Our customers lay hydrophilic cover film on printed blood glucose electrode sheets by hand, and lose sheets to skewed film.
We want a test strip laminating machine that one person can load and leave running.

1. Volume: 20 machines a year.
2. Sheets are PET, 500 x 300 x 0.3 mm, 62 g. Film is 12 mm wide on a liner, in rolls on 76 mm cores, up to 250 mm outside.
3. Each row of film is 260 mm long across the 300 mm side. It leaves 25 mm free along one long edge, where the printed marks are.
4. The print may sit 4 mm and 1.5 degrees off the sheet's edges. Film must lie within 0.15 mm of its printed place.
5. A sheet with one row at least every 16 s, and 250 sheets per loading, loaded 850 to 1,200 mm above the floor.
6. Sheets cling by static. Two must never be laminated together.
7. Pressing force adjustable from 60 to 700 N across the 500 mm side.
8. Finished sheets collect at the front in our loose box, 560 x 335 x 310 mm.
9. Places inside for 24 retained samples, each 200 x 65 x 12 mm, visible from the front.
10. Floor space 2.4 x 1.7 m with box and services, doors shut; height 2.5 m; mass 900 kg. Two people must be able to move it for cleaning without lifting gear.
11. Supply: 220 V single phase, 3.2 kW at most, and air at 6 bar. Both come from overhead at the left front, in 25 mm conduit and 22 mm tube, joined 2.34 m above the floor.
12. Dry, air-conditioned room. IP20; safety distances to ISO 13857.
13. Factory cost: 45,000 US dollars.
14. The maker is a special-machine builder with machining, welding, sheet metal and assembly. Casting, moulding, extrusion, printing, forging, grinding, heat treatment and coating are bought locally.

**Design reasoning**

The sheet weighs 62 g, so payload hardly matters. What matters is placing film to 0.15 mm, handling limp sheets without doubles, and fitting magazine, laying place, press and film supply into 2.4 m.

**Two lifts under one moving table**

My first layout has a fixed laying table between magazine and outfeed. It saves the shuttle but takes a place of its own, 520 mm wide. The press's drive and the film unit already fill the two ends, so the width over services would grow from 2.12 to 2.64 m, past the 2.4 allowed. Instead a vacuum table shuttles 900 mm in X above two lifts that stand side by side. The magazine lift offers sheets from below. The outfeed lift takes the finished sheet and sinks 275 mm to the nip, and two pins push the sheet forward 235 mm into the rollers. The press faces the front, where the box must stand.

The lifts rise through the place that the table has just left, so nothing may run beneath it. A beam under the table would block both. I put the shuttle beam in front and hang the table 285 mm behind it. About 18 kg at that lever is 50 N m; over rails 84 mm apart this puts some 300 N on each of the four blocks, down at the rear and up at the front, which is little for size 15, rated at some 11 kN.

About 25 kg moves with the shuttle. At 3 m/s² it needs 75 N plus friction. A 400 W servo of 1.27 N m on a 20 mm lead gives 2π x 1.27 x 0.9 / 0.02 = 359 N. At 500 mm/s the screw turns at 1,500 rpm. With a root of about 16.5 mm and 1,154 mm between supports it whirls near 2,360 rpm and should stay below four fifths of that, so a 10 mm lead, at 3,000 rpm, is out.

The transfer head above must do 1 m/s over 900 mm, which rules out even the 20 mm lead. It gets a 25 mm steel-cord belt, 24 mm per motor turn through a 5:1 gearbox. Its 12 kg at 8.3 m/s² needs 100 N, against 300 N rated. The head lift has a 5 mm lead and a brake, since it hangs.

Both lifts share one design: two 16 mm rods in ball bushings, and a braked stepper whose shaft is the ball screw. The magazine is the heavier, with 185 N of sheets (300 of them) and about 115 N of tray and carrier, against 380 N. Steppers here, and air for the short end-to-end moves, save servo axes; that is the cost target at work. The tray is a drawer that slides up to a hatch in the right wall, with its floor at 1,000 mm.

**Finding the print, then correcting the sheet**

An ionising nozzle parts the top sheets and eight cups lift one. A laser sensor resolving 0.03 mm then measures its height on the table; a second sheet adds 0.3 mm, and the cycle stops. Two cameras read the marks in the rear margin. X is corrected by the shuttle; Y and angle need a stage under the table, with ±5 mm and ±2 degrees. Turning through an arm of 190 mm with a 2 mm lead screw keeps errors small: 0.01 mm at the nut is 0.013 mm at the sheet's end.

**Getting sticky film off its liner**

Laying film straight from a reel on the head would put brake, feed motor, winder and draw slide up there, 5.6 kg on a 12 kg head. So the film unit stands still at the right. The liner turns sharply round a peel edge, a gripper takes the first 10 mm of bare film and draws it out taut, and a suction bar on the head takes it from above. Then the knife cuts. The fixed blade is on the supply side, so the new end is not bent. Its land is only 0.5 mm wide and has a non-stick plating, because the film crosses it sticky side down.

The bar has its own air cylinder with 20 mm of stroke: 10 above the cups when stowed, 10 below them when pressing, with its force set to 60 N. The liner's pinch roller is sprung: 21 N at 67 mm from the pivot makes 40 N at the nip, 35 mm from it.

**A press that must push less than its own roller weighs**

The upper roller with its chocks weighs about 100 N, yet the lowest setting is 60 N. Springs or plain cylinders can only add to that. I keep 1.5 bar under the pistons of two 32 mm cylinders and regulate the pressure above. At 5.4 bar the nip gets 2 x (0.54 x 804 - 0.15 x 603) + 100, about 785 N; at 0.8 bar, about 49 N.

The steel roller is 60 mm in diameter. The upper one has a 48 mm core, which bends about 0.03 mm at full force, under 6 mm of silicone that evens it out. A 200 W servo with 10:1 gives 6 N m; a rolling lever of 2 mm would need 1.6.

The guard before the nip has two offset lips 7.6 mm apart, 48 mm from the nip. ISO 13857 asks 20 mm for such a slot.

**Making twenty a year**

The base is welded 60 mm square tube with its pads faced in one plane after welding. On it lie two steel plates ground to 14.5 mm, about 111 kg each, so each can be craned alone; at 20 mm the pair would weigh 85 kg more. Posts are welded, and their caps faced. Both beams are sawn from extrusion, then the rail seats and a 2 mm shoulder for the master rail are milled in one clamping. Brackets are milled aluminium, and panels are laser-cut and folded. The guard is slotted profile with polycarbonate panes. Apart from drilling jigs, tooling is limited to dies for the extruded sections and a simple two-part mould for the silicone cover, which is then skimmed true. Guides, screws, motors, cylinders and all electrics but the sensor board are bought, and one size of rail block serves shuttle, transfer and head.

Two drag chains serve head and table. Leads drop through sponge-filled grommets into ladders under the table, with separate lanes for air, power and signals.

Assembly runs base, electrics, table plates, press and lifts, shuttle, gantry, cameras, film unit, cables, guard. Post feet are dowelled after alignment. Holes in the motor stools reach the coupling screws, and core and liner come off by hand knobs.

**Check against the brief**

- Sheet, film and row: met. The strip is 260 mm and the margin 25 mm; reel flanges of 290 mm cover a 250 mm roll.
- Print error: met, ±5 mm and ±2 degrees against 4 mm and 1.5 degrees, to which play between the magazine's pins adds 0.5 mm and 0.3 degrees.
- Placing to 0.15 mm: to be tested. Tape play takes ±0.05, and the turning fork ±0.026 at the sheet's end. The cameras read only the sheet's marks before laying, so drift in the film's taught place can show only afterwards, when the table shifts back and the strips' ends come into view.
- Cycle: the moves add up to 14.1 s, leaving 1.9 s for vacuum and cameras; to be tested.
- Loading: met, 300 sheets where 250 are asked, at 1,000 mm. Drawn out, the tray still lies almost wholly inside the wall, so sheets are passed in through the hatch and over its 95 mm pins, at 1,095 mm of the 1,200 allowed.
- Static and doubles: to be tested, as is the cut end's release from the fixed blade.
- Pressing: 49 to 785 N by calculation. That leaves out the cylinders' friction, which matters at the low end, so it is to be tested.
- Box: it fits under the exit, with its middle under the press's. Its mouth leaves a sheet only about 20 mm at each end, so a box 80 mm off the middle would miss the sheet's end by 60 mm. A firm hold is missed: the box stands loose on a crate, and with 250 sheets it weighs about 17 kg and can be knocked off. Before release a rimmed stand fixed to the base must replace the crate and keep the box under the middle; its rim, and a fixing that comes off before the machine is rolled, have to be worked out. The model doesn't have this stand yet. The drop is to be tested.
- Samples: met, 28 shelves for 24 samples, 28 mm apart in a rack of 230 x 80 mm, seen from the front, though the beams hide a few from any one spot. They open inward, so a hand must reach round the rack from the rear doors.
- Space: met, about 2.12 x 1.51 m of 2.4 x 1.7, and 2.34 m high of 2.5 at the supply pipes; the beacon reaches 2.22 m.
- Mass: budgeted at 710 kg; a fuller tally may reach 805. Both pass the limit of 900; to be weighed. It rolls on four castors of 300 kg each; the push is to be tested. First both drops must be parted overhead, where the mains lead needs a plug and the air pipe a coupling with a shut-off above it; the model has neither yet.
- Supply: met. The six servos' rated 1.4 kW and the 24 V supply's 0.48 kW make 1.88 kW before losses, and even the transfer, with 100 N at 1 m/s, asks only 100 W of its 400. The 3.2 kW allowed is 14.5 A, on a 16 A breaker; both drops join at 2.34 m. The rating plate sits under the main switch; 100 mm further left, the air hose would hang across its corner.
- IP20: to be tested. Safety distance: met at the nip slot, missed at the doors and the hatch. They are interlocked but not locked, so stopping times must be measured and set against the reach from each opening; before release, any door or hatch that lets a hand reach a part before it stands still must get a lock that holds until then. The model doesn't have these locks yet. Two of the three stop buttons are at the rear. The third is in the panel left of the press, 1,010 mm above the floor and on the same safety relay, because the front would otherwise have only the main switch.
- Cost: not costed; parts and hours must be priced against the 45,000 US dollars before release. Shared lifts, steppers, air drives and little tooling serve it.

design.py (build123d, millimetres) builds the pieces and their assembly, and ends with product, the parts list, where each made piece names the folder of its shop programs. Its other words: bodies: what moves as one, the first standing still; joins: how the copies of a body hold; joints: a tree, each at 0 in the pose drawn; stops: copies that meet at the end of a range; loops: pins that close a linkage; couples: gears, screws, belts and cables; springs: their two ends; cables: drawn only; order: each copy with the way it comes from, and how far; show: about six seconds of the product at work; along: threaded on before the wire is fixed; beside: lies by the product; carries: the load of its use; yearly: how many are made in a year; spec: the ratings, loads, sizes and flows of such a product; drives: what moves each axis; tools: tool points with their payload; unit: two parts of one bought reducer or screw; tolerances: datums, sizes and fits that matter, by piece. Part 1 of 7:

FILE: design.py
"""Test strip laminating machine: cabinet, guard, shuttle with correction table, transfer head, magazine, film unit, outfeed lift and press."""

import math
from collections import defaultdict
from contextlib import contextmanager
from functools import cache
from types import SimpleNamespace as Sizes

from build123d import *


UP, DOWN, LEFT, RIGHT, FRONT, BACK = (Vector(v) for v in ((0, 0, 1), (0, 0, -1), (-1, 0, 0), (1, 0, 0), (0, -1, 0), (0, 1, 0)))
BOTH = (-1, 1)


def span(middle, size):
    return middle - size / 2, middle + size / 2


class Room:
    """The box that a piece or a feature takes in the machine."""

    def __init__(self, xs, ys, zs):
        self.xs, self.ys, self.zs = (tuple(sorted(pair)) for pair in (xs, ys, zs))
        (self.x0, self.x1), (self.y0, self.y1), (self.z0, self.z1) = self.xs, self.ys, self.zs
        self.x, self.y, self.z = (sum(pair) / 2 for pair in (xs, ys, zs))
        self.size = self.dx, self.dy, self.dz = self.x1 - self.x0, self.y1 - self.y0, self.z1 - self.z0
        self.at = Pos(self.x, self.y, self.z)

    def but(self, xs=None, ys=None, zs=None):
        return Room(xs or self.xs, ys or self.ys, zs or self.zs)


# ---------------------------------------------------------------- standard sizes
PITCH = {3: 0.5, 4: 0.7, 5: 0.8, 6: 1, 8: 1.25, 10: 1.5, 16: 2}
CLEARANCE = {3: 3.4, 4: 4.5, 5: 5.5, 6: 6.6, 8: 9, 10: 11, 16: 17.5}
COUNTERBORE = {3: 6.5, 4: 8, 5: 10, 6: 11, 8: 15}
KEY = {3: 2.5, 4: 3, 5: 4, 6: 5, 8: 6, 10: 8}
CAP, BUTTON, FLAT, GRUB, DOWEL = "Cap screw", "Button screw", "Countersunk screw", "Set screw", "Dowel"
CAP_HEAD = {3: 5.5, 4: 7, 5: 8.5, 6: 10, 8: 13}  # ISO 4762
BUTTON_HEAD = {3: 5.7, 4: 7.6, 5: 9.5, 6: 10.5, 8: 14}  # ISO 7380
FLAT_HEAD = 2.24  # ISO 10642, times the thread
LEAD_IN = 0.5
CUTTER_R = 5.5  # inside corners of milled pockets
BEARINGS = {  # bore, outside, width, outside of the inner ring
    "608": (8, 22, 7, 12.5), "7000": (10, 26, 8, 15.1), "6002": (15, 32, 9, 20.4), "7002": (15, 32, 9, 20.4),
    "6004": (20, 42, 12, 27), "6204": (20, 47, 14, 28.6)}
HG15 = Sizes(w=15, h=15, pitch=60, height=28, block_w=34, block_l=61.4, under=4.3, holes=(26, 26), screw=4, length=16, grip=9.7, deep=5)
MGN12 = Sizes(w=12, h=8, pitch=25, height=13, block_w=27, block_l=34.7, under=3, holes=(15, 20), screw=3, length=10, grip=3.5, deep=3.5)
SERVO60 = Sizes(side=60, pilot=50, holes=49.5, flange=8, shaft=14, reach=30, screw=5)  # 60 mm servo flange, bolt circle 70
SERVO40 = Sizes(side=40, pilot=30, holes=32.5, flange=5, shaft=8, reach=85, screw=4)  # 40 mm servo flange, bolt circle 46
NEMA23 = Sizes(side=57, pilot=38.1, holes=47.1, flange=5, shaft=8, reach=24, screw=4)  # NEMA 23
GEAR60 = Sizes(side=60, pilot=24, holes=49.5, flange=8, shaft=10, reach=32, screw=4)  # 60 mm geared motor
GEARBOX_L, GEARBOX_REACH, GEARBOX_PILOT, GEARBOX_HOLES = 75, 35, 40, 36.8  # 60 mm planetary gearbox, bolt circle 52
MOTOR_L = {"400 W": 128, "200 W": 95, "200 W with brake": 130, "100 W": 85, "2 N m with brake": 140, "1 N m": 76, "geared": 110}
STOOL_L, STOOL_HOLES, STOOL_BORE = 70, 44, 42
SHIM_T = 0.5  # picked at assembly, so that the stool just clamps the paired bearings
COUPLING_D, PRESS_COUPLING_D, COUPLING_L, COUPLING_HUB, COUPLING_Z = 32, 40, 40, 13, 16
KEY_HOLE_D, KEY_HOLE_Y, STOOL_SPIGOT = 12, 11, 4
DATUM_STEP, DATUM_RELIEF, SEAT_STOCK = 2, 1, 1  # the shoulder that the master rail is set against, the room beside the second rail, and what is milled off
SLIDE = Sizes(w=50, h=18, top=27, table=50, end=15, stroke=270, motor=(80, 42), holes=(16, 30), base=(-250, -20), gauge=36)  # electric slide

# ---------------------------------------------------------------- cabinet
WIDTH, HEIGHT = 1880, 1950
DEPTH = 1050
TUBE, TUBE_WALL = 60, 3
FRAME_Z = (100, 725)
PAD_T, MIDDLE_PAD, MIDDLE_SCREW_X = 10.5, 100, 18  # the pads are faced in one plane after welding
TABLE_T, TABLE_STOCK = 14.5, 20  # faced and ground on both sides
GASKET = Sizes(w=15, t=15, inset=17.5)  # black sponge, set back between the pads and squeezed to their height, shuts the cabinet under the table
TABLE_Z = FRAME_Z[1] + PAD_T + TABLE_T
LEG_X, LEG_Y = (WIDTH - TUBE) / 2, (DEPTH - TUBE) / 2
BAY_W, BAY_D, BAY_H = LEG_X - TUBE, DEPTH - 2 * TUBE, FRAME_Z[1] - FRAME_Z[0] - 2 * TUBE
BAY_Z = sum(FRAME_Z) / 2
FOOT_PLATE = Room((660, LEG_X - TUBE / 2), (345, BAY_D / 2), (FRAME_Z[0], FRAME_Z[0] + 12))
FOOT_X, FOOT_Y, FOOT_D, FOOT_STUD, FOOT_H = 845, 430, 80, 16, 134
CASTOR_X, CASTOR_Y, CASTOR_HOLES, CASTOR_PLATE, WHEEL_D, WHEEL_TRAIL = 735, 410, 76, 96, 75, 25
FLOOR = Room((15, LEG_X - 15), span(0, BAY_D - 1), (FRAME_Z[0] + TUBE, FRAME_Z[0] + TUBE + 2))
GLAND_X, GLAND_Y, GLAND_D = -600, -280, 20  # mains
SKIN, SKIN_R, SKIN_LIP, SKIN_GAP, TAB, TAB_T = 1.5, 1.5, 20, 2, 30, 5
ISOLATOR_AT, ISOLATOR_FACE, ISOLATOR_HOLES = (-695, 419), (90, 84), (174, 84)
FAN_AT, FAN, FAN_HOLES, GRILLE = (760, 406), 120, 105, 132  # 120 mm fan
RATING_PLATE = Room(span(ISOLATOR_AT[0], 130), (-DEPTH / 2 - 0.8, -DEPTH / 2), span(272, 88))
BACKPLATE = Room(span(0, BAY_W - 10), (100, 104), (195, 632))
HANGER_TAB, HANGER_TAB_L, HANGER_Z = 40, 85, (232, 618)
MODULES = {  # width, height, depth, height of the middle, places along x
    "Servo drive": (45, 160, 150, 520, (120, 180, 240, 300, 360, 420)), "Stepper drive": (35, 118, 76, 300, (90, 140, 190, 240, 290)),
    "Vision controller": (170, 120, 60, 520, (710,)), "Tension controller": (70, 100, 60, 300, (700,)),
    "Air distributor": (100, 60, 30, 300, (520,)),
    "Mains filter": (60, 110, 45, 520, (-780,)), "Power supply": (60, 125, 115, 520, (-440,)), "PLC": (220, 100, 85, 520, (-230,))}
DIN_RAIL = Room((-872, -370), (BACKPLATE.y1, BACKPLATE.y1 + 7.5), span(300, 35))  # EN 60715 top-hat rail
DIN_MODULES = {  # width, height, depth, places along x
    "Breaker": (36, 85, 70, (-838,)), "Contactor": (45, 80, 85, (-794, -748, -702, -656)), "Safety relay": (23, 100, 110, (-618,)), "Circuit protector": (34, 85, 70, (-582,)), "Terminal row": (160, 55, 45, (-478,))}
DUCT_W, DUCT_H, DUCT_WALL = 40, 55, 2
LADDER = Room((50, 860), (232, 454), (622, 652))  # cable ladder, hung under each table plate
AIR, POWER, SIGNAL = (LADDER.y0, 286), (286, 364), (364, LADDER.y1)  # its three lanes
RUNG, RUNG_PITCH, LADDER_WALL, LADDER_STRAP, LADDER_HANGERS = 4, 100, 1.5, 20, 600
LADDER_SCREWS, LADDER_SLOT = (LADDER_HANGERS, LADDER.dy - 30), 9
BOARD = Sizes(x=-230, z=300, w=160, h=70, t=2.4, holes=(150, 60), post=10, channels=9, pitch=15, row=22, supply_x=-55, output_x=15, terminal_h=7)  # sensor board
EARTH_PLATE, EARTH_TABLE, EARTH_PANEL, EARTH_COLLAR = (350, 235), (120, 170), (105, 330), 0.8  # protective earth on backplates, tables and floor, panels
EARTH_END_Y, EARTH_UNDER = 330, (-835, -300)  # on the end panels, and under the floor for the conduit
EARTH_FLANGE = 16  # a bare face for the whole of the lug
GROMMET_D, GROMMET_COLLAR = 50, 15
GROMMETS = {"press": (-800, -250), "column": (-435, 315), "outfeed": (-250, 230), "mast": (-97, 296), "shuttle": (400, -258), "chain": (520, -272),
            "magazine": (700, -200), "film": (640, 135)}

# ---------------------------------------------------------------- guard: 30 series profile, slot 8, M8 core
PROFILE, SLOT, LIP, CAVITY, SLOT_DEPTH, CORE = 30, 8.2, 2.2, 16.5, 8, 6.8
ACCESS_D = 7
POST_X, WALL_Y = WIDTH / 2 - PROFILE, (DEPTH - PROFILE) / 2
SIDE_X, OPENING_X = (WIDTH - PROFILE) / 2, WIDTH / 2 - 2 * PROFILE
SILL_Z, MID_RAIL_Z, TOP_RAIL_Z = TABLE_Z + PROFILE / 2, 1085, HEIGHT - PROFILE / 2
PANEL_POST_X = -635
PANEL_T, PANE_PLAY, SILL_SCREW_Y = 8, 0.5, 380
DOOR_GAP, DOOR_PLAY, DOOR_PORT, DOOR_BAR_Z = 2, 3, 5, 1483
DOOR_W = (OPENING_X - PROFILE - 3 * DOOR_GAP) / 2
DOOR_TOP = HEIGHT - PROFILE - DOOR_PLAY
SHORT_DOOR = Sizes(name="Short", z0=MID_RAIL_Z + PROFILE / 2 + DOOR_PLAY, hinges=(-240, 240))
TALL_DOOR = Sizes(name="Tall", z0=TABLE_Z + PROFILE + DOOR_PLAY, hinges=(-395, 0, 395))
for _door in (SHORT_DOOR, TALL_DOOR):
    _door.h, _door.z = DOOR_TOP - _door.z0, (DOOR_TOP + _door.z0) / 2
PANE_T, PANE_SLOT, PANE_SLOT_DEPTH = 5, 5.4, 7
HINGE = Sizes(w=48, h=48, leaf=5, pin=6.5, knuckle=12, holes=(32, 30), opens=110)
HANDLE = Sizes(w=48, h=110, stand=28, holes=90, inset=29)
CATCH = Sizes(w=120, h=58, t=13, holes=90)
STRIKER = Sizes(w=24, h=26, t=4, holes=14)
SLOT_NUT, SLOT_NUT_T, STRIP_T, STRIP_BARB = 12, 4.5, 1, 0.4
ROOF_T, ROOF_SCREW_X = 3, (-800, -270, 270, 800)
BEACON_AT, BEACON_D, BEACON_STEM, BEACON_BODY, BEACON_TIER = (-834, -465), 50, 72, 62, 45
WALL_DUCT_Y = -320
SCREEN_AT, SCREEN, STOP_AT, RESET_AT = (-380, 925), (270, 200), ((-130, 925), (640, 610)), (-130, 1005)  # on the far side
FRONT_STOP_AT = (-765, 1010)  # left of the press, above its motor
BUTTON_WALL, BUTTON_RECESS = 3.5, 50  # 22 mm devices clamp 1 to 6 mm
AIR_UNITS = {"Filter regulator": (-800,), "Dump valve": (-712, -624)}  # in series, outside on the far side
AIR_UNIT = Sizes(z=940, side=50, out=35, holes=76, t=3, coil=40, gauge=42, gauge_h=18)
AIR_GLANDS = ((-555, 880), (-555, 1000))  # one for the hose, one with a three-hole insert for the leads
HATCH = Room(span(SIDE_X, PANEL_T), (-270, 130), (945, 1255))  # opening for loading the magazine, in the right wall
HATCH_HINGES, HATCH_CATCH_Y = 180, -200
PIPE_Y, PIPE_TOP, PIPE_WALL, PIPE_CLAMP_Z = -545, 2340, 1.5, (790, 1820)
CLAMP_NOSE, CLAMP_EAR, DROP_VALVE_Z, VALVE_BRANCH, ADAPTOR_SEAT, ADAPTOR_BOSS = 19, 9, 822, -16, 16, 20
AIR_PIPE, CONDUIT = Sizes(x=-961, d=22, z0=545), Sizes(x=-934, d=25, z0=320)
CRATE = Room((-595, -55), (-865, -560), (0, 383))  # under the press's middle
BOX = Room(span(CRATE.x, 560), span(CRATE.y, 335), (CRATE.z1, 693))

# ---------------------------------------------------------------- shuttle
SHEET_L, SHEET_W, SHEET_T = 500, 300, 0.3
LINE_Y = -70  # middle of the sheets' path
STROKE = 900
POST, POST_WALL, END_PLATE_T, POST_FOOT, POST_FOOT_HOLES = 60, 5, 14, 120, 92  # feet and caps are faced after welding
BEAM = Room((-718, 426), span(-355, 140), (1150, 1232))
BEAM_POST_X = (-680, 160, 335)
SHORT_CAP = Room((-728, -578), BEAM.ys, (BEAM.z0 - END_PLATE_T, BEAM.z0))
LONG_CAP = SHORT_CAP.but(xs=(-40, 400))
BEAM_SCREW_X, BEAM_SCREW_Y, BEAM_DOWEL_X = (-712, -600, -10, 248), 46, (-625, 60)
LEDGE_Z, BEAM_CHANNEL, BEAM_FLOOR, BEAM_WALL, RAIL_GAUGE = 1190, 56, 7, 8, 84
BEAM_PORTS = (64, (1158, 1184))
SHUTTLE_RAIL_L, SCREW_Z, SCREW_D, SCREW_LEAD = 1140, 1190, 20, 20
SHUTTLE_X = -590
IDLE_END = Room((BEAM.x0 - 14, BEAM.x0), BEAM.ys, (BEAM.z0, 1263))
DRIVE_END = IDLE_END.but(xs=(BEAM.x1, BEAM.x1 + 25))
COVER = Room((IDLE_END.x0, DRIVE_END.x1), span(BEAM.y, 146), (1257, 1266))
SADDLE = Room(span(SHUTTLE_X, 152), span(BEAM.y, 178), (LEDGE_Z + HG15.height, 1272))
SADDLE_WING_Z, SADDLE_WING, SADDLE_BASE, BLOCK_SPACING = (1235, 1250), 14, 120, 90
SADDLE_BRIDGE = SADDLE.but(zs=(SADDLE.z1, 1292))
NUT_INSET = 15  # the nut's flange and its screw heads stay under the saddle, so that the buffers can give
NUT_RECESS = Sizes(l=NUT_INSET, w=46, deep=4, r=8.5)  # in the saddle's underside; the top of the flange lies against its wall
NUT_HOUSING = Room((SADDLE.x1 - NUT_INSET - 50, SADDLE.x1 - NUT_INSET), span(BEAM.y, 48), (1162, SADDLE.z0))
BIG_NUT = Sizes(d=39, length=45, flange=62, flats=41, t=10, holes=(25, 43.3))
BUFFER_D, BUFFER_L, BUFFER_Z = 16, 15, 1232
SENSOR = Sizes(w=30, h=18, t=10, holes=20)
SHUTTLE_SENSOR_X, SHUTTLE_SENSOR_Z = (-690, -560, 405), 1222
EJECTOR = Sizes(w=50, h=25, t=70, holes=36)
TABLE_EJECTOR_X = -612

# ---------------------------------------------------------------- correction stage and vacuum table
HANGER = Room(SADDLE.xs, (SADDLE.y1, SADDLE.y1 + 20), (1120, SADDLE.z1))
SHELF = Room((SHUTTLE_X - 90, SHUTTLE_X + 145), (HANGER.y0, LINE_Y + 80), (HANGER.z0 - 15, HANGER.z0))
SHIFT, TURN, SMALL_LEAD = 5, 2, 2
SHIFT_GAUGE, SHIFT_RAIL_L, SHIFT_BLOCKS, TURN_RAIL_L = 140, 150, 70, 75
SLIDE_PLATE = Room((SHUTTLE_X - 215, SHUTTLE_X + 93), span(LINE_Y, 120), (SHELF.z1 + MGN12.height, SHELF.z1 + MGN12.height + 12))
SLIDE_EAR = SLIDE_PLATE.but(xs=(SLIDE_PLATE.x1, SHUTTLE_X + 142), ys=(LINE_Y - 10, LINE_Y + 30))
PUSHER = Sizes(w=40, l=26, h=37, axis=20, pin=6, pin_l=16, ahead=50)
SMALL_NUT = Sizes(d=14, length=16, flange=27, flats=18, t=4, holes=(0, 21))
TURN_ARM = 190
SHIFT_NUT_AT = Vector(SHUTTLE_X + 120, SLIDE_EAR.y, SLIDE_PLATE.z1 + PUSHER.axis)
TURN_NUT_AT = Vector(SHUTTLE_X - TURN_ARM, LINE_Y, SLIDE_PLATE.z1 + MGN12.height + PUSHER.axis)
BRACKET_W, BRACKET_T = 44, 10
RU66 = Sizes(bore=35, race=64, d=95, h=15, inner_holes=31.8, outer_holes=58.7)  # crossed roller ring, bolt circles 45 and 83
VACUUM_TABLE = Room(span(SHUTTLE_X, SHEET_L + 20), span(LINE_Y, SHEET_W + 20), (1212, 1230))
TABLE_LID = VACUUM_TABLE.but(zs=(VACUUM_TABLE.z0 - 8, VACUUM_TABLE.z0))
TURN_SPACER, PEDESTAL_BORE = Sizes(d=62, t=3), 70  # each touches one ring only
PEDESTAL_H = TABLE_LID.z0 - TURN_SPACER.t - RU66.h - SLIDE_PLATE.z1
STAGE_OVERTRAVEL, STOP_PIN, STOP_PIN_L = 1.5, 6, 30  # hardened pins
STOP_PIN_FIT = Sizes(pin=6.01, hole=5.99)  # an m6 pin in a hole that is reamed under size
TURN_STOP_GAUGE = MGN12.block_w + STOP_PIN + 2  # the guide block passes between a pair of pins, and the pusher meets them
CHANNEL_Y, CHANNEL_W, CHANNEL_DEPTH, CHANNEL_L, CROSS_CHANNEL_X = (-130, -80, -30, 30, 80, 130), 12, 12, 472, 180
SUCTION_HOLE, SUCTION_PITCH = 1.5, 50
SEAL = Sizes(l=486, w=286, r=16, cord=3, groove=4, depth=2.4)
LID_SCREW_X, LID_SCREW_Y, LID_END_SCREWS = (-220, -110, 0, 110, 220), 152, (504, 110)
FORK_SLOT = (16, PUSHER.pin + 0.04)
TURN_FORK = Room(span(TURN_NUT_AT.X, 30), span(LINE_Y, 44), (TABLE_LID.z0 - 8, TABLE_LID.z0))
SMALL_CHAIN = Sizes(name="Small chain", serves="shuttle", curls=1, pitch=40, links=16, bend=65, h=24, w=36, wall=2, pin=7, axis=14, base=(5, 40), screw=27, gauge=14, length=6,
                    moving=Vector(-640, -303, 1115), fixed=Vector(-640 + STROKE / 2, -303, 1031.5))  # its lower run lies on the tray
CHAIN_TRAY = Sizes(xs=(-765, -52), w=40, t=5, foot=40, screw=26)
CHAIN_ARM = Sizes(x=SMALL_CHAIN.moving.X + 26, w=44, t=4, screw_z=1130)

# ---------------------------------------------------------------- transfer and head
GANTRY = Room((-630, 520), (60, 170), (1478, 1512))
GANTRY_GAUGE, GANTRY_RIB, GANTRY_RAIL_L = 94, 6, 1090  # the blocks have 19 of rail left at each end of the stroke
COLUMN_X, COLUMN_Y = (-435, 430), 220
COLUMN_CAP = Room(span(0, 80), (GANTRY.y0 - 5, COLUMN_Y + POST / 2 + 10), (GANTRY.z0 - END_PLATE_T, GANTRY.z0))
DRIVE_BLOCK = Room((GANTRY.x0 - 74, GANTRY.x0), GANTRY.ys, GANTRY.zs)
DRIVE_DECK, IDLER_X, IDLER_AXLE_H = 8, 490, 33
PULLEY = Sizes(teeth=24, pitch=5, d=37.1, flange=43, w=27)  # HTD 5M
BELT_W, BELT_T, BELT_Z = 25, 2.2, 1529
TRANSFER_RATIO, PRESS_RATIO = 5, 10
HEAD_X = -540
CARRIAGE = Room((-615, -455), (-75, 186), (GANTRY.z1 + GANTRY_RIB + HG15.height, GANTRY.z1 + GANTRY_RIB + HG15.height + 15))
BACK_PLATE = Room(CARRIAGE.xs, (25, 45), (1330, CARRIAGE.z0))
BELT_CLAMP_L, LIMIT_AT, OVERTRAVEL = 50, 2, 3  # past the stroke lie the limit switch, then the buffer, which has 10 to give
BELT_STOP = Sizes(l=40, w=20, h=22, buffer=13, screws=(-2, 13))
FLAG = Room(span(CARRIAGE.x, 20), (CARRIAGE.y1, CARRIAGE.y1 + 1.5), (GANTRY.z + 1, CARRIAGE.z1 - 1))
TRANSFER_SENSOR_X = (FLAG.x0 - LIMIT_AT, FLAG.x1 + 20, FLAG.x1 + STROKE + LIMIT_AT)  # limit, home, limit
LIFT, LIFT_LEAD = (-8, 92), 5
LIFT_GAUGE, LIFT_RAIL_L, LIFT_BLOCK_Z = 110, 200, 1385
FILM_L, CUT_Y, FILM_X = 260, 55, HEAD_X + 160  # the strip leaves the sheet's rear margin free for its marks
BAR_STROKE, BAR_STOWED = 20, 10  # the pad stands so far above the cups' lips, and comes as far below them
BAR_CYLINDER = Sizes(t=36, w=83, h=57, plate=10, gap=6, rods=54, rod=10, holes=(28, 24), screws=44, valve=24)  # bore 20
BAR_W = 24  # the cylinder stands flush with the bar's right side, 13 off the feed cheek at the end of the stroke
BAR_CYLINDER.x = FILM_X + (BAR_W - BAR_CYLINDER.t) / 2
LIFT_PLATE = Room((HEAD_X - 100, BAR_CYLINDER.x - BAR_CYLINDER.t / 2), (BACK_PLATE.y0 - HG15.height - 12, BACK_PLATE.y0 - HG15.height), (1262, 1440))
LIFT_STOP_GAP = 2
LIFT_NECK, LIFT_NECK_Z = 70, 1297
LIFT_SCREW_X, LIFT_SCREW_Y, LIFT_SCREW_D, LIFT_SCREW_END = -491, -40, 12, 1378
LIFT_NUT_HOUSING = Room(span(LIFT_SCREW_X, 48), (LIFT_SCREW_Y - 23, LIFT_PLATE.y0), (1410, LIFT_PLATE.z1))
LIFT_NUT = Sizes(d=24, length=25, flange=40, flats=30, t=10, holes=(22.6, 22.6))
SUCTION_FRAME = Room(span(HEAD_X, 268), span(LINE_Y, 142), (LIFT_PLATE.z0 - 8, LIFT_PLATE.z0))
CUP_X, CUP_Y, CUP_D, CUP_LIP_Z = (-120, -50, 50, 120), 62, 20, VACUUM_TABLE.z1 + SHEET_T + 2.5
BAR_PAD = Room(span(FILM_X, 16), (CUT_Y - FILM_L + 9, CUT_Y - 5), (CUP_LIP_Z + BAR_STOWED, CUP_LIP_Z + BAR_STOWED + 3))  # silicone sponge: 60 N squeeze it by 0.25
FILM_BAR = Room(span(FILM_X, BAR_W), BAR_PAD.ys, (BAR_PAD.z1, BAR_PAD.z1 + 16))
BAR_CARRIER = FILM_BAR.but(zs=(FILM_BAR.z1, FILM_BAR.z1 + 8))  # shuts the bar's chamber, on liquid sealant
BAR_CHAMBER = Sizes(w=8, l=236, floor=5, pitch=19, holes=13, port=80, screws=(16, (110, 220)))
BAR_CYLINDER.z = BAR_CARRIER.z1 + BAR_CYLINDER.plate + BAR_CYLINDER.gap
BAR_ARM = Room((LIFT_PLATE.x1 - 15, LIFT_PLATE.x1), (FILM_BAR.y - 30, LIFT_PLATE.y0), (LIFT_NECK_Z, 1400))
HEAD_EJECTOR_X, HEAD_EJECTOR_Z = -580, (1335, 1422)
CHAIN = Sizes(name="Chain", serves="transfer", curls=-1, pitch=62.5, links=17, bend=65, h=36, w=60, wall=3, pin=10, axis=21, base=(5, 50), screw=30, gauge=24, length=8)
CHAIN.fixed, CHAIN.moving = Vector(425, GANTRY.y, 1778), Vector(-510, GANTRY.y, CARRIAGE.z1 + CHAIN.axis)
CHAIN_MAST = Sizes(x=460, w=60, t=5, leg=-18, screw_x=442)

# ---------------------------------------------------------------- cameras and rack
MAST = Room((-127, -67), (200, 260), (TABLE_Z, 1720))
CAMERA_X, CAMERA_Y = (-182, 40), 68  # over the middle of the sheet's rear margin; shifted back, the strips' ends come into view too
LIGHT = Sizes(w=120, d=30, h=102, holes=(100, 16), window=(60, 26))  # slim, so that the head passes before it
CAMERA = Sizes(w=44, d=29, h=62, flange=72, lens=20)
LIGHT_PLATE = Room((-372, 110), (CAMERA_Y - LIGHT.d / 2, MAST.y0), (1285, 1300))
LIGHT_BRACKET = Room(MAST.xs, (130, MAST.y0), (LIGHT_PLATE.z1, 1380))
NOZZLE = Room((60, 100), (118, 148), (1215, LIGHT_PLATE.z0))  # blows ionised air between the top sheets
MANIFOLD = Room((MAST.x0 - 58, MAST.x0), span(MAST.y, 40), (1555, 1720))
RACK = Room((45, 275), (380, 460), (TABLE_Z, 1770))
RACK_T, RACK_FOOT, SLAT_LIP, SLAT_PITCH, SLATS = 3, 36, 12, 28, 28

# ---------------------------------------------------------------- press
ROLLER_X, ROLLER_Y, ROLLER_L, ROLLER_D, NIP_Z, NIP_OPENS = (PANEL_POST_X - PROFILE / 2) / 2, -445, 520, 60, 955, 20
LOWER_Z, UPPER_Z = NIP_Z - ROLLER_D / 2, NIP_Z + ROLLER_D / 2
ROLLER_CORE_D, ROLLER_SHOULDER = 48, 26
CHEEK_GAP, PRESS_CHEEK_T, PRESS_CHEEK_W, PRESS_SLOT = 534, 20, 90, 60
CHEEK_PILOT, SPIGOT_D = 40, 39.98  # bored with the bearing seat
CHOCK_TOP, CHOCK_FLANGE, CHOCK_FLANGE_T, CHOCK_PLAY = 1031, 72, 4, 0.1
NIP_SQUEEZE = 0.5  # the chocks can sink so far past the touch of the rollers
PRESS_BRIDGE = Room(span(ROLLER_X, 602), span(ROLLER_Y, PRESS_CHEEK_W), (1053, 1068))
SHEET_SENSOR_Y = PRESS_BRIDGE.y1 - SENSOR.h / 2  # under the bridge, it looks down through the gap between the rollers and the slide
TIE_D, TIE_Z = 25, 800
CYLINDER = Sizes(side=45, h=58, holes=34, rod=16, thread=8)  # CQ2, bore 32, stroke 25, of which 3 stay in hand with the nip shut
ROD_STUD = Sizes(flats=13, h=8, end=11)
REGULATOR = Sizes(side=36, h=34, knob=24, holes=50, y=ROLLER_Y - 20, xs=(ROLLER_X - 180, ROLLER_X - 105))  # lift, load
FINGER_GUARD = Room(span(ROLLER_X, CHEEK_GAP + 2 * PRESS_CHEEK_T), (PRESS_BRIDGE.y0 - 10, PRESS_BRIDGE.y0), (902, PRESS_BRIDGE.z1))  # clear
GUARD_SCREW_Z = (920, 1020)
# A rebate in each face leaves two thin lips, the upper one 4 ahead of the lower: a sheet that has left the nip tips to 68 degrees over the lower lip and slides off.
GUARD_SLOT = Sizes(l=ROLLER_L + 10, rebate=24, deep=7, lips=(NIP_Z - 3, NIP_Z + 3.5))  # 7.6 from lip to lip: ISO 13857 asks 20 behind such a slot, and the nip lies 48 behind it
IONISER_LUG = 120
IONISER = Room((-431, -65), (FINGER_GUARD.y0 - 26, FINGER_GUARD.y0), (1003, 1050))
APRON_Z, APRON_LIP = (TABLE_Z + 4, 899), 20
SLIDE_FRONT, SLIDE_BACK, SLIDE_Z, SLIDE_FOOT, SLIDE_LIP, SLIDE_SPLAY = -400, -242, NIP_Z - 2, 26, 10, 95  # the splayed rear leg leaves room for the brake's punch

# ---------------------------------------------------------------- magazine and outfeed: two like lifts
MAGAZINE_X, MAGAZINE_LIFT, MAGAZINE_LEAD = 240, 230, 16
OUTFEED_LIFT = VACUUM_TABLE.z1 - NIP_Z
PLATFORM = Room(span(ROLLER_X, SHEET_L + 20), span(LINE_Y, SHEET_W + 30), (NIP_Z - 6, NIP_Z))
TRAY = Room(span(MAGAZINE_X, SHEET_L + 30), PLATFORM.ys, (994, 1000))
TRAY_CARRIER, CARRIER_HOLES = Room(span(0, 300), span(LINE_Y, 50), (PLATFORM.z0 - 35, PLATFORM.z0)), (270, 30)
CARRIER_THREAD = 12  # deep enough for the platform's screws, which reach further than the drawer bed's
YOKE_TOP = TABLE_Z - TABLE_T - BUFFER_L - OUTFEED_LIFT
YOKE = Room(span(0, 260), span(LINE_Y, 60), (YOKE_TOP - 20, YOKE_TOP))
ROD_D, ROD_GAUGE, ROD_SEAT, LEAD_SCREW_L, COLLAR_H = 16, 220, 8, 345, 13
BUSHING = Sizes(d=28, length=70, flange=48, t=6, holes=26.9)  # LMF16L
LEAD_NUT = Sizes(d=32, length=28, flange=53, flats=44, t=10, holes=(29.7, 29.7))
SENSOR_STAND = Sizes(x=TRAY_CARRIER.x0 - SENSOR.t - 6, z=TRAY_CARRIER.z0 + 4, w=40, t=4, foot=36)
DRAWER = Sizes(x=MAGAZINE_X + 50, l=600, travel=450, w=260, t=3, rail_h=35, rail_t=12.7, web=6, z=975, holes=500, lug=10)
TRAY_TONGUE, HAND_SLOT, HAND_RIM = Room((TRAY.x1, DRAWER.x + DRAWER.l / 2), span(LINE_Y, 130), TRAY.zs), (30, 100), 18  # drawn out, the tray stands in the hatch and keeps it open
DRAWER_SENSOR_GAP = 8  # from the sensor's face to the tray, which rises and sinks past its screw heads
DRAWER_STAND = Sizes(x=TRAY.x0 - SENSOR.t - DRAWER_SENSOR_GAP, z=TRAY.z)  # its sensor sees the tray's edge only while the drawer is home
TRAY_RUNNER = Room(span(0, DRAWER.l), span(0, 12), (TRAY.z0 - 32, TRAY.z0))
PUSH, PUSH_PINS, PUSH_PIN, PUSH_SLOT = 265, 200, 6, 10
PUSH_ARM = Room((-645, ROLLER_X + PUSH_PINS / 2 + 12), (PLATFORM.y1 + 3, PLATFORM.y1 + 33), (NIP_Z + 10, NIP_Z + 22))
PUSH_STAND = Sizes(x=PUSH_ARM.x0 + 20, ys=(-170, 130), z=PUSH_ARM.z0 - SLIDE.top, t=5, foot=40, screw=26)
GUIDE_PIN_D, GUIDE_PIN_L, STACK_T = 10, 95, 9

# ---------------------------------------------------------------- film unit
REEL_X, REEL_Z, REEL_D, REEL_CORE, ROLL_D = 650, 1327, 290, 76, 120  # 3 inch core
CORE_W, HUB_SCREWS = 13, 58  # the knob squeezes the core, which stands proud of tape and hub
REEL_PIN, REEL_WASHER = Sizes(d=4, l=26, r=15, deep=7.5), Sizes(d=44, t=10)  # the pin keys hub and both flanges to the spindle
REEL_Y, TAPE_W, FLANGE_T, FLANGE_WINDOW, FLANGE_WINDOW_R = 345, 12, 3, 76, 90
UPRIGHT = Room((557, 715), (240, 255), (TABLE_Z + END_PLATE_T, 1420))
UPRIGHT_FOOT = UPRIGHT.but(ys=span(UPRIGHT.y, 95), zs=(TABLE_Z, UPRIGHT.z0))
SPINDLE_HOUSING = Sizes(d=56, length=60, flange=90, t=10, holes=52, lip=6)
BRAKE = Sizes(d=100, length=50, holes=60, shaft=15)
IDLER = Sizes(d=30, flange=36, w=18, stud=14, grip=0.012, track=TAPE_W + 0.4)
TAPE_X, TAPE_Z = FILM_X + STROKE, 1265
LOW_IDLER_X, LOW_IDLER_Z = (TAPE_X + IDLER.d / 2, 645), 921
TWIST_IDLER = (REEL_Y - IDLER.d / 2, 1150)  # the tape rises plumb to it, and makes its quarter turn on the way
IDLER_BAR = Room((TAPE_X, LOW_IDLER_X[1] + 15), (UPRIGHT.y1, UPRIGHT.y1 + 15), span(LOW_IDLER_Z, 30))
FEED_CHEEK = Room((UPRIGHT.x0 - 12, UPRIGHT.x0), (-230, 300), (1040, 1355))
FEED_CHEEK_NOTCH, FEED_CHEEK_EAR = (115, TAPE_Z - 30), TAPE_Z + 24  # the table passes under the notch, the jaws under the ear
TOP_IDLER_Y, FEED_AT, FEED_D, WINDER_AT = 280, (190, 1190), 32, (175, 1085)
KNIFE_ANVIL = Room((TAPE_X - 12, FEED_CHEEK.x0), (CUT_Y, CUT_Y + 30), (FEED_CHEEK_NOTCH[1], TAPE_Z - 0.3))  # the film runs clear over its land
ANVIL_LAND = 0.5  # narrow, and plated with non-stick nickel-PTFE: the cut end clings with about 1 N, and the liner pushes it on with up to 7
ANVIL_HEEL, ANVIL_SCREWS, ANVIL_DOWELS = 10, ((7, 7), (15.5, 10)), ((7, 17), (24, 6))  # from its lower front edge
PEEL_EDGE = Room((TAPE_X - 16, FEED_CHEEK.x0), (CUT_Y + 7, CUT_Y + 77), (TAPE_Z - 12, TAPE_Z))
TAPE_GUIDE = Sizes(d=4, l=8, gap=TAPE_W + 0.1, ys=(PEEL_EDGE.y0 + 20, PEEL_EDGE.y1 - 8))  # two pairs of pins
SHEAR_GAP, KNIFE_SHIM_T = 0.03, 0.5  # the shim is picked to give the gap
KNIFE = Room(span(TAPE_X, 24), (CUT_Y - SHEAR_GAP - 3, CUT_Y - SHEAR_GAP), (TAPE_Z + 7, TAPE_Z + 57))
KNIFE_STROKE, KNIFE_BEVEL, KNIFE_RAKE, KNIFE_HOLES = 10, 30, 5, 12  # raked, it cuts 0.17 PET with about 25 N
KNIFE_SLIDE = KNIFE.but(ys=(KNIFE.y1 + KNIFE_SHIM_T, KNIFE.y1 + KNIFE_SHIM_T + 8), zs=(TAPE_Z + 30, TAPE_Z + 80))
KNIFE_CYLINDER = Room((KNIFE.x0, FEED_CHEEK.x0), (KNIFE_SLIDE.y1, KNIFE_SLIDE.y1 + 26), (TAPE_Z + 18, TAPE_Z + 85))
KNIFE_CYLINDER_SCREWS, KNIFE_CYLINDER_PINS, CUTTER_PIN = 28, 52, Sizes(d=4, l=16, slot=6)  # the cylinder's upper pin hole is a slot
JAW = Sizes(d=6, l=48, tip=5.2, y=CUT_Y - 7, opens=4.5, in_hand=0.3, stud=10, seat=4)  # the jaws shut on the film, before the gripper's stroke ends
JAW_SLEEVE = Sizes(d=7, bore=5, l=20, squeeze=0.2)  # silicone grips the film and lets its adhesive go; 19 N squeeze the pair so far
FILM_LEAD, DRAW = 10, 260  # the liner pushes the film so far into the jaws, and they draw the rest
DRAW_Z = FEED_CHEEK_EAR + SLIDE.w / 2 + 2
GRIPPER, FINGER = Room((FEED_CHEEK.x1 + 8, FEED_CHEEK.x1 + SLIDE.top), span(JAW.y, 32), span(TAPE_Z, 36)), Sizes(t=6, w=12, h=12, gap=0.5, rack=(4, 20, 5))
DRAW_PLATE = Room((GRIPPER.x1, GRIPPER.x1 + 8), GRIPPER.ys, (GRIPPER.z0, DRAW_Z + SLIDE.w / 2))
SPOOL = Sizes(core=50, w=14, slit=(10, 1), flange=145, nose=20, collar=6, bore=31)  # the liner of a full roll winds up to 137
SPINDLE_REGISTER, SPINDLE_COLLAR = 3, 40
WHEEL_HUB, WHEEL_HUB_END, WHEEL_SCREW, PINCH_SQUEEZE = 20, FEED_CHEEK.x1 - TAPE_X - 4, 20, 0.2
PINCH_Y, PINCH_OPENS = FEED_AT[0] + (FEED_D + IDLER.d) / 2 - PINCH_SQUEEZE, 6  # degrees: pushed back by its top, the arm opens the nip by 3.5
PINCH_PIVOT = Sizes(z=FEED_AT[1] - 35, d=8, l=12, play=0.1, head=(13, 5.5), thread=6, thread_l=11)  # ISO 7379
PINCH_ARM = Room((FEED_CHEEK.x0 - PINCH_PIVOT.l + PINCH_PIVOT.play, FEED_CHEEK.x0 - PINCH_PIVOT.play), span(PINCH_Y, 16), (PINCH_PIVOT.z - 8, 1280))
PINCH_SPRING = Sizes(z=FEED_AT[1] + 32, d=8, wire=1, coils=11, free=32, fitted=24, pocket=9, seat=3)  # 21 N, which make 40 in the nip
SPRING_BLOCK = Room((FEED_CHEEK.x0 - 12, FEED_CHEEK.x0), span(PINCH_ARM.y1 + 19, 20), span(PINCH_SPRING.z, 36))  # it also stops the arm


# ================================================================ layout: where each copy stands, its screws, and the order of assembly
PLACES, BODIES, SCREWS, JOINS, JOINTS = defaultdict(list), defaultdict(list), [], [], []
ORDER, TOGETHER = [[]], []
state = Sizes(body="frame", groups=0)


def frame(point, z=UP, x=None):
    """A place at the point, with its z and x along the given ways."""
    return Location(Plane(origin=Vector(point), z_dir=z, x_dir=x or (BACK if abs(z.X) > 0.9 else RIGHT)))


def grid(place, dx, dy):
    """The corners of a hole pattern about a place."""
    return [(place * Pos(x, y)).position for x in sorted({-dx / 2, dx / 2}) for y in sorted({-dy / 2, dy / 2})]


def put(piece, places, come=UP, travel=120, on=None):
    """Adds copies to a body, as a step of the assembly. With come=None they go in with the step before."""
    state.body = on or state.body
    names = []
    for place in places if isinstance(places, list) else [places]:
        PLACES[piece].append(place)
        names.append(f"{piece}-{len(PLACES[piece])}")
    BODIES[state.body] += names
    if come is None:
        ORDER[-1][-1]["put"] += names
    elif not ORDER[-1]:
        ORDER[-1].append({"put": list(names)})
    else:
        ORDER[-1].append({"put": list(names), "from": list(come), "travel": travel})
    return names if isinstance(places, list) else names[0]


@contextmanager
def aside(group, come=UP, travel=200):
    """Builds a group on the bench, then sets it in."""
    ORDER.append([])
    yield
    steps = ORDER.pop()
    state.groups += 1
    group = f"{group} {state.groups}"
    first = not ORDER[-1]
    ORDER[-1] += [{"group": group, "steps": steps}, {"put": [f"@{group}"], **({} if first else {"from": list(come), "travel": travel})}]


def screw(size, length, way, entries, through, into, grip, sunk=0, kind=CAP, on=None, travel=0, lock=False):
    """Screws that enter the thread of a piece at the given points, with their heads grip before it and sunk in a counterbore. Those on a driven axis are locked, and all cap screws from M5."""
    entries, body = [Vector(p) for p in entries], on or state.body
    name = f"{kind} M{size}x{length}" + ", thread lock" * (lock or kind == CAP and size >= 5 or body not in ("frame", "hatch") and "door" not in body)
    SCREWS.append(Sizes(name=name, size=size, length=length, way=way, entries=entries, through=through.split(", "), into=into, grip=grip, sunk=sunk, kind=kind))
    return put(name, [frame(p - way * grip, -way) for p in entries], -way, travel or length + sunk + 2, on)


def studs(size, length, way, entries, into):
    """Tapped holes for the male threads of bought parts."""
    SCREWS.append(Sizes(size=size, length=length, way=way, entries=[Vector(p) for p in entries], through=[], into=into, grip=0, sunk=0, kind=None))


def nearest(piece, point):
    return f"{piece}-{1 + min(range(len(PLACES[piece])), key=lambda k: (PLACES[piece][k].position - point).length)}"


def dowels(size, length, way, entries, through, into, grip=0, deep=None, on=None, travel=0, bought=False, reamed=None):
    """Pins that are driven so deep into reamed holes. Where they pass through another piece, the two are aligned, screwed tight and reamed together.
    A bought unit comes with a hole and a slot for them, and they are tight in the other piece."""
    entries, deep, name = [Vector(p) for p in entries], deep or length / 2, f"{DOWEL} {size}x{length}"
    SCREWS.append(Sizes(name=name, size=size, length=length, way=way, entries=entries, through=through.split(", "), into=into, grip=grip, deep=deep, reamed=reamed or size, kind=DOWEL))
    for pin, p in zip(put(name, [frame(p + way * deep, -way) for p in entries], -way, travel or max(length, grip + deep) + 2, on), entries):
        join("press", pin, nearest(through if bought else into, p))
    if through and not bought and [through, into] not in TOGETHER:
        TOGETHER.append([through, into])


def by_path(*moves):
    """The last step leaves its place by several straight moves."""
    ORDER[-1][-1] = {"put": ORDER[-1][-1]["put"], "path": [list(move) for move in moves]}


def join(how, one, *others):
    JOINS.extend([one, other, how] for other in others)


def joint(name, kind, on, at, axis, limits=None, **words):
    JOINTS.append({"name": name, "type": kind, "on": on, "moves": name, "at": list(Vector(at)), "axis": list(axis), **({"range": list(limits)} if limits else {}), **words})


def bearing(number, place, come, outer_on, inner_on, seat=None, shaft=None, travel=60):
    outer = put(f"Bearing {number} outer", place, come, travel, outer_on)
    inner = put(f"Bearing {number} inner", place, None, on=inner_on)
    if seat:
        join("press", outer, seat)
    if shaft:
        join("press", inner, shaft)  # a k5 seat, drawn at its nominal size


def guide(rail, block, size, place, length, into, on, carries, blocks, end=-1):
    """A profile rail, screwed down at every hole, and its blocks, run on from one end. Gives the blocks' tapped holes."""
    up, along = place.z_axis.direction, place.x_axis.direction
    count = int((length - size.pitch / 3) // size.pitch) + 1
    put(rail, place, up, 40, on)
    screw(size.screw, size.length, -up, [place.position + along * (k - (count - 1) / 2) * size.pitch for k in range(count)], rail, into, size.grip, size.h - size.grip)
    put(block, [place * Pos(x, 0) for x in blocks], along * end, max(length / 2 - end * x for x in blocks) + size.block_l, carries)
    return [p for x in blocks for p in grid(place * Pos(x, 0, size.height), *size.holes)]


def motor(name, size, place, into, on, turns, length=16, screws=slice(None)):
    """A flange motor whose shaft points along the place's z."""
    way = place.z_axis.direction
    rotor = put(f"{name} rotor", place, -way, size.reach + 10, turns)
    put(f"{name} stator", place, None, on=on)
    screw(size.screw, length, way, grid(place, size.holes, size.holes)[screws], f"{name} stator", into, size.flange)
    return rotor


def sensor(place, into, piece="Sensor"):
    """Its socket points along the place's x."""
    put(piece, place, place.z_axis.direction, 15)
    screw(3, 16, -place.z_axis.direction, grid(place, SENSOR.holes, 0), piece, into, SENSOR.t)


def electric_slide(name, place, into, length, grip, kind, travel):
    """A bought slide on its base, with its table at the motor's end; the place's x points to the motor. Gives the table's tapped holes."""
    up = place.z_axis.direction
    put("Slide table", place, up, 20, name)
    put("Slide body", place, None, on="frame")
    screw(4, length, up, [p for x in SLIDE.base for p in grid(place * Pos(x, 0), 0, SLIDE.gauge)], into, "Slide body", grip, kind=kind, lock=True)
    joint(name, "slide", "frame", (place * Pos(0, 0, SLIDE.h)).position, -place.x_axis.direction, (0, travel))
    return grid(place * Pos(0, 0, SLIDE.top), *SLIDE.holes)


def fitting(place, into):
    studs(5, 4, -place.z_axis.direction, [place.position], into)
    put("Air fitting", place, place.z_axis.direction, 10)


def earth_screw(place, into):
    put("Earth lug", place, place.z_axis.direction, 10)
    screw(4, 6, -place.z_axis.direction, [place.position], "Earth lug", into, 1)


def earth_stud(place, sheet):
    """Welded on before coating, and masked."""
    way = place.z_axis.direction
    join("weld", put("Earth stud", place, way, 10), sheet)
    put("Earth lug", place * Pos(0, 0, EARTH_COLLAR), way, 15)
    put("Nut M4", place * Pos(0, 0, EARTH_COLLAR + 1), way, 15)


def panel_screws(place, width):
    return grid(place, width - TAB, BAY_H - TAB)


PANELS = {  # place (z outward, y up) and width of the opening
    "Isolator panel": [(frame((-LEG_X / 2, -DEPTH / 2, BAY_Z), FRONT), BAY_W)], "Fan panel": [(frame((LEG_X / 2, -DEPTH / 2, BAY_Z), FRONT), BAY_W)],
    "Vent panel": [(frame((-LEG_X / 2, DEPTH / 2, BAY_Z), BACK, LEFT), BAY_W)], "Stop panel": [(frame((LEG_X / 2, DEPTH / 2, BAY_Z), BACK, LEFT), BAY_W)],
    "End panel": [(frame((s * WIDTH / 2, 0, BAY_Z), RIGHT * s, BACK * s), BAY_D) for s in BOTH]}
HANGER_X = [s * LEG_X / 2 + t * (BAY_W - HANGER_TAB) / 2 for s in BOTH for t in BOTH]

def lay_base():
    """The frame is MIG welded, then powder coated."""
    legs, cross = {}, {}
    rail_z = (FRAME_Z[0] + TUBE / 2, FRAME_Z[1] - TUBE / 2)
    for x in (-LEG_X, 0, LEG_X):
        with aside("end frame", RIGHT, 100):
            legs[x, -1] = put("Leg", Pos(x, -LEG_Y, BAY_Z))
            for z in rail_z:
                cross[x, z] = put("Cross tube", frame((x, 0, z), BACK), BACK)
            legs[x, 1] = put("Leg", Pos(x, LEG_Y, BAY_Z), BACK)
            for z in rail_z:
                join("weld", cross[x, z], legs[x, -1], legs[x, 1])
        if x < LEG_X:
            for s in BOTH:
                for z in rail_z:
                    legs[x, s, z] = put("Long tube", frame((x + LEG_X / 2, s * LEG_Y, z), RIGHT), RIGHT)
    for x in (-LEG_X, 0):
        for s in BOTH:
            for z in rail_z:
                join("weld", legs[x, s, z], legs[x, s], legs[x + LEG_X, s])
    for s in BOTH:
        for t in BOTH:
            with aside("foot plate", DOWN, 120):
                plate = put("Foot plate", frame((s * FOOT_PLATE.x, t * FOOT_PLATE.y, FOOT_PLATE.z), UP * s * t, RIGHT * s))
                join("weld", put("Weld nut", Pos(s * FOOT_X, t * FOOT_Y, FOOT_PLATE.z1), UP, 20), plate)
            join("weld", plate, cross[s * LEG_X, rail_z[0]], legs[min(s * LEG_X, 0), t, rail_z[0]])
    floors = {}
    for s in BOTH:
        floors[s] = put("Floor", frame((s * FLOOR.x, 0, FLOOR.z), UP, RIGHT * s), RIGHT * s, BAY_W + 2 * TUBE)
        join("weld", floors[s], cross[0, rail_z[0]], cross[s * LEG_X, rail_z[0]])
    for x in HANGER_X:
        near = min((-LEG_X, 0, LEG_X), key=lambda leg: abs(leg - x))
        join("weld", put("Backplate tab", frame((x, BACKPLATE.y0, HANGER_Z[0]), FRONT), FRONT), floors[1 if x > 0 else -1])
        join("weld", put("Backplate tab", frame((x, BACKPLATE.y0, HANGER_Z[1]), FRONT, LEFT), FRONT), cross[near, rail_z[1]])
    for place, width in (opening for openings in PANELS.values() for opening in openings):
        out = place.z_axis.direction
        for p in panel_screws(place, width):
            leg = min((-LEG_X, 0, LEG_X), key=lambda x: abs(x - p.X)), 1 if p.Y > 0 else -1
            join("weld", put("Panel tab", frame(p - out * SKIN, -out), out, 30), legs[leg])
    for x in (-LEG_X, 0, LEG_X):
        for s in (-1, 0, 1):
            join("weld", put("Pad" if x else "Middle pad", Pos(x, s * LEG_Y, FRAME_Z[1])), legs[x, s] if s else cross[x, rail_z[1]])
    earth_stud(Pos(-EARTH_TABLE[0], EARTH_TABLE[1], FLOOR.z1), floors[-1])
    earth_stud(frame((*EARTH_UNDER, FLOOR.z0), DOWN), floors[-1])
    corners = [(s, t) for s in BOTH for t in BOTH]
    castors = [Pos(s * CASTOR_X, t * CASTOR_Y, FRAME_Z[0]) for s, t in corners]
    put("Castor plate", castors, DOWN)
    put("Castor wheel", castors, None)
    screw(8, 16, UP, [p for c in castors for p in grid(c, CASTOR_HOLES, CASTOR_HOLES)], "Castor plate", "Foot plate", 4)
    feet = [Vector(s * FOOT_X, t * FOOT_Y, FRAME_Z[0]) for s, t in corners]
    for p in feet:
        with aside("foot", DOWN, 60):
            put("Levelling foot", Pos(p.X, p.Y, 0))
            put("Nut M16", frame(p, DOWN), UP, 70)


def lay_electrics():
    put("Bulkhead gland", frame((GLAND_X, GLAND_Y, FLOOR.z0), DOWN), DOWN, 30)
    put("Gland nut", Pos(GLAND_X, GLAND_Y, FLOOR.z1), UP, 30)
    for s in BOTH:
        plate, face = ("Control backplate" if s < 0 else "Drive backplate"), lambda x, z: frame((x, BACKPLATE.y1, z), BACK, LEFT)
        with aside("backplate", BACK, 500):
            put(plate, Pos(s * LEG_X / 2, BACKPLATE.y, BACKPLATE.z))
            for name, (_, h, _, z, xs) in MODULES.items():
                if xs[0] * s > 0:
                    put(name, [face(x, z) for x in xs], BACK, 30)
                    screw(4, 8, FRONT, [p for x in xs for p in grid(face(x, z), 0, h + 16)], name, plate, 3)
            earth_screw(face(s * EARTH_PLATE[0], EARTH_PLATE[1]), plate)
            if s < 0:
                rail = put("DIN rail", face(DIN_RAIL.x, DIN_RAIL.z), BACK, 30)
                screw(4, 6, FRONT, grid(face(DIN_RAIL.x, DIN_RAIL.z), DIN_RAIL.dx - 24, 0), "DIN rail", plate, 1)
                for name, (_, _, _, xs) in DIN_MODULES.items():
                    for module in put(name, [frame((x, DIN_RAIL.y1, DIN_RAIL.z), BACK, LEFT) for x in xs], BACK, 30):
                        join("snap", module, rail)
                posts = grid(face(BOARD.x, BOARD.z), *BOARD.holes)
                studs(3, 5, FRONT, posts, plate)
                put("Board post", [frame(p, BACK) for p in posts], BACK, 10)
                put("Sensor board", face(BOARD.x, BOARD.z) * Pos(0, 0, BOARD.post), BACK, 30)
                screw(3, 8, FRONT, [p + BACK * BOARD.post for p in posts], "Sensor board", "Board post", BOARD.t)
        screw(5, 10, FRONT, [(x, BACKPLATE.y0, z) for x in HANGER_X if x * s > 0 for z in HANGER_Z], plate, "Backplate tab", BACKPLATE.dy)


LONG_GASKET_L, SHORT_GASKET_L = LEG_X - (TUBE + MIDDLE_PAD) / 2, LEG_Y - TUBE


def table_at(x):
    return "Left table" if x < 0 else "Right table"


def lay_table():
    """Sponge strips fill the gaps between the pads, and lie under the seam of the two plates."""
    top = FRAME_Z[1] - TUBE / 2
    for s in BOTH:
        for x in BOTH:
            middle = x * (MIDDLE_PAD / 2 + LONG_GASKET_L / 2)
            join("glue", put("Long gasket", Pos(middle, s * (LEG_Y - GASKET.inset), FRAME_Z[1]), UP, 20), nearest("Long tube", Vector(middle, s * LEG_Y, top)))
        for x in (-1, 0, 1):
            join("glue", put("Short gasket", frame((x * (LEG_X - GASKET.inset), s * LEG_Y / 2, FRAME_Z[1]), UP, BACK), UP, 20), nearest("Cross tube", Vector(x * LEG_X, 0, top)))
    for s in BOTH:
        with aside("table plate", UP, 120):
            put(table_at(s), Pos(s * WIDTH / 4, 0, TABLE_Z - TABLE_T / 2))
            earth_screw(frame((s * EARTH_TABLE[0], EARTH_TABLE[1], TABLE_Z - TABLE_T), DOWN, LEFT), table_at(s))
            hung = Pos(s * LADDER.x, LADDER.y, TABLE_Z - TABLE_T)
            put("Cable ladder", hung, DOWN, 20)
            screw(5, 10, UP, grid(hung, *LADDER_SCREWS), "Cable ladder", table_at(s), LADDER_WALL, kind=BUTTON)
        for x, pad in ((LEG_X, "Pad"), (MIDDLE_SCREW_X, "Middle pad")):
            screw(10, 25, DOWN, [(s * x, t * LEG_Y, TABLE_Z - TABLE_T) for t in BOTH], table_at(s), pad, TABLE_T, kind=FLAT)
    for x, y in GROMMETS.values():
        join("snap", put("Grommet", Pos(x, y, TABLE_Z), UP, 30), table_at(x) + "-1")


def lay_post(piece, x, y):
    foot = put("Post foot", Pos(x, y, TABLE_Z))
    post = put(piece, Pos(x, y, TABLE_Z + END_PLATE_T))
    join("weld", post, foot)
    return post


def screw_down_post(x, y):
    screw(8, 25, DOWN, grid(Pos(x, y, TABLE_Z), POST_FOOT_HOLES, POST_FOOT_HOLES), "Post foot", table_at(x), END_PLATE_T, on="frame")
    dowels(8, 24, DOWN, grid(Pos(x, y, TABLE_Z), POST_FOOT_HOLES, 0), "Post foot", table_at(x), END_PLATE_T, travel=50)
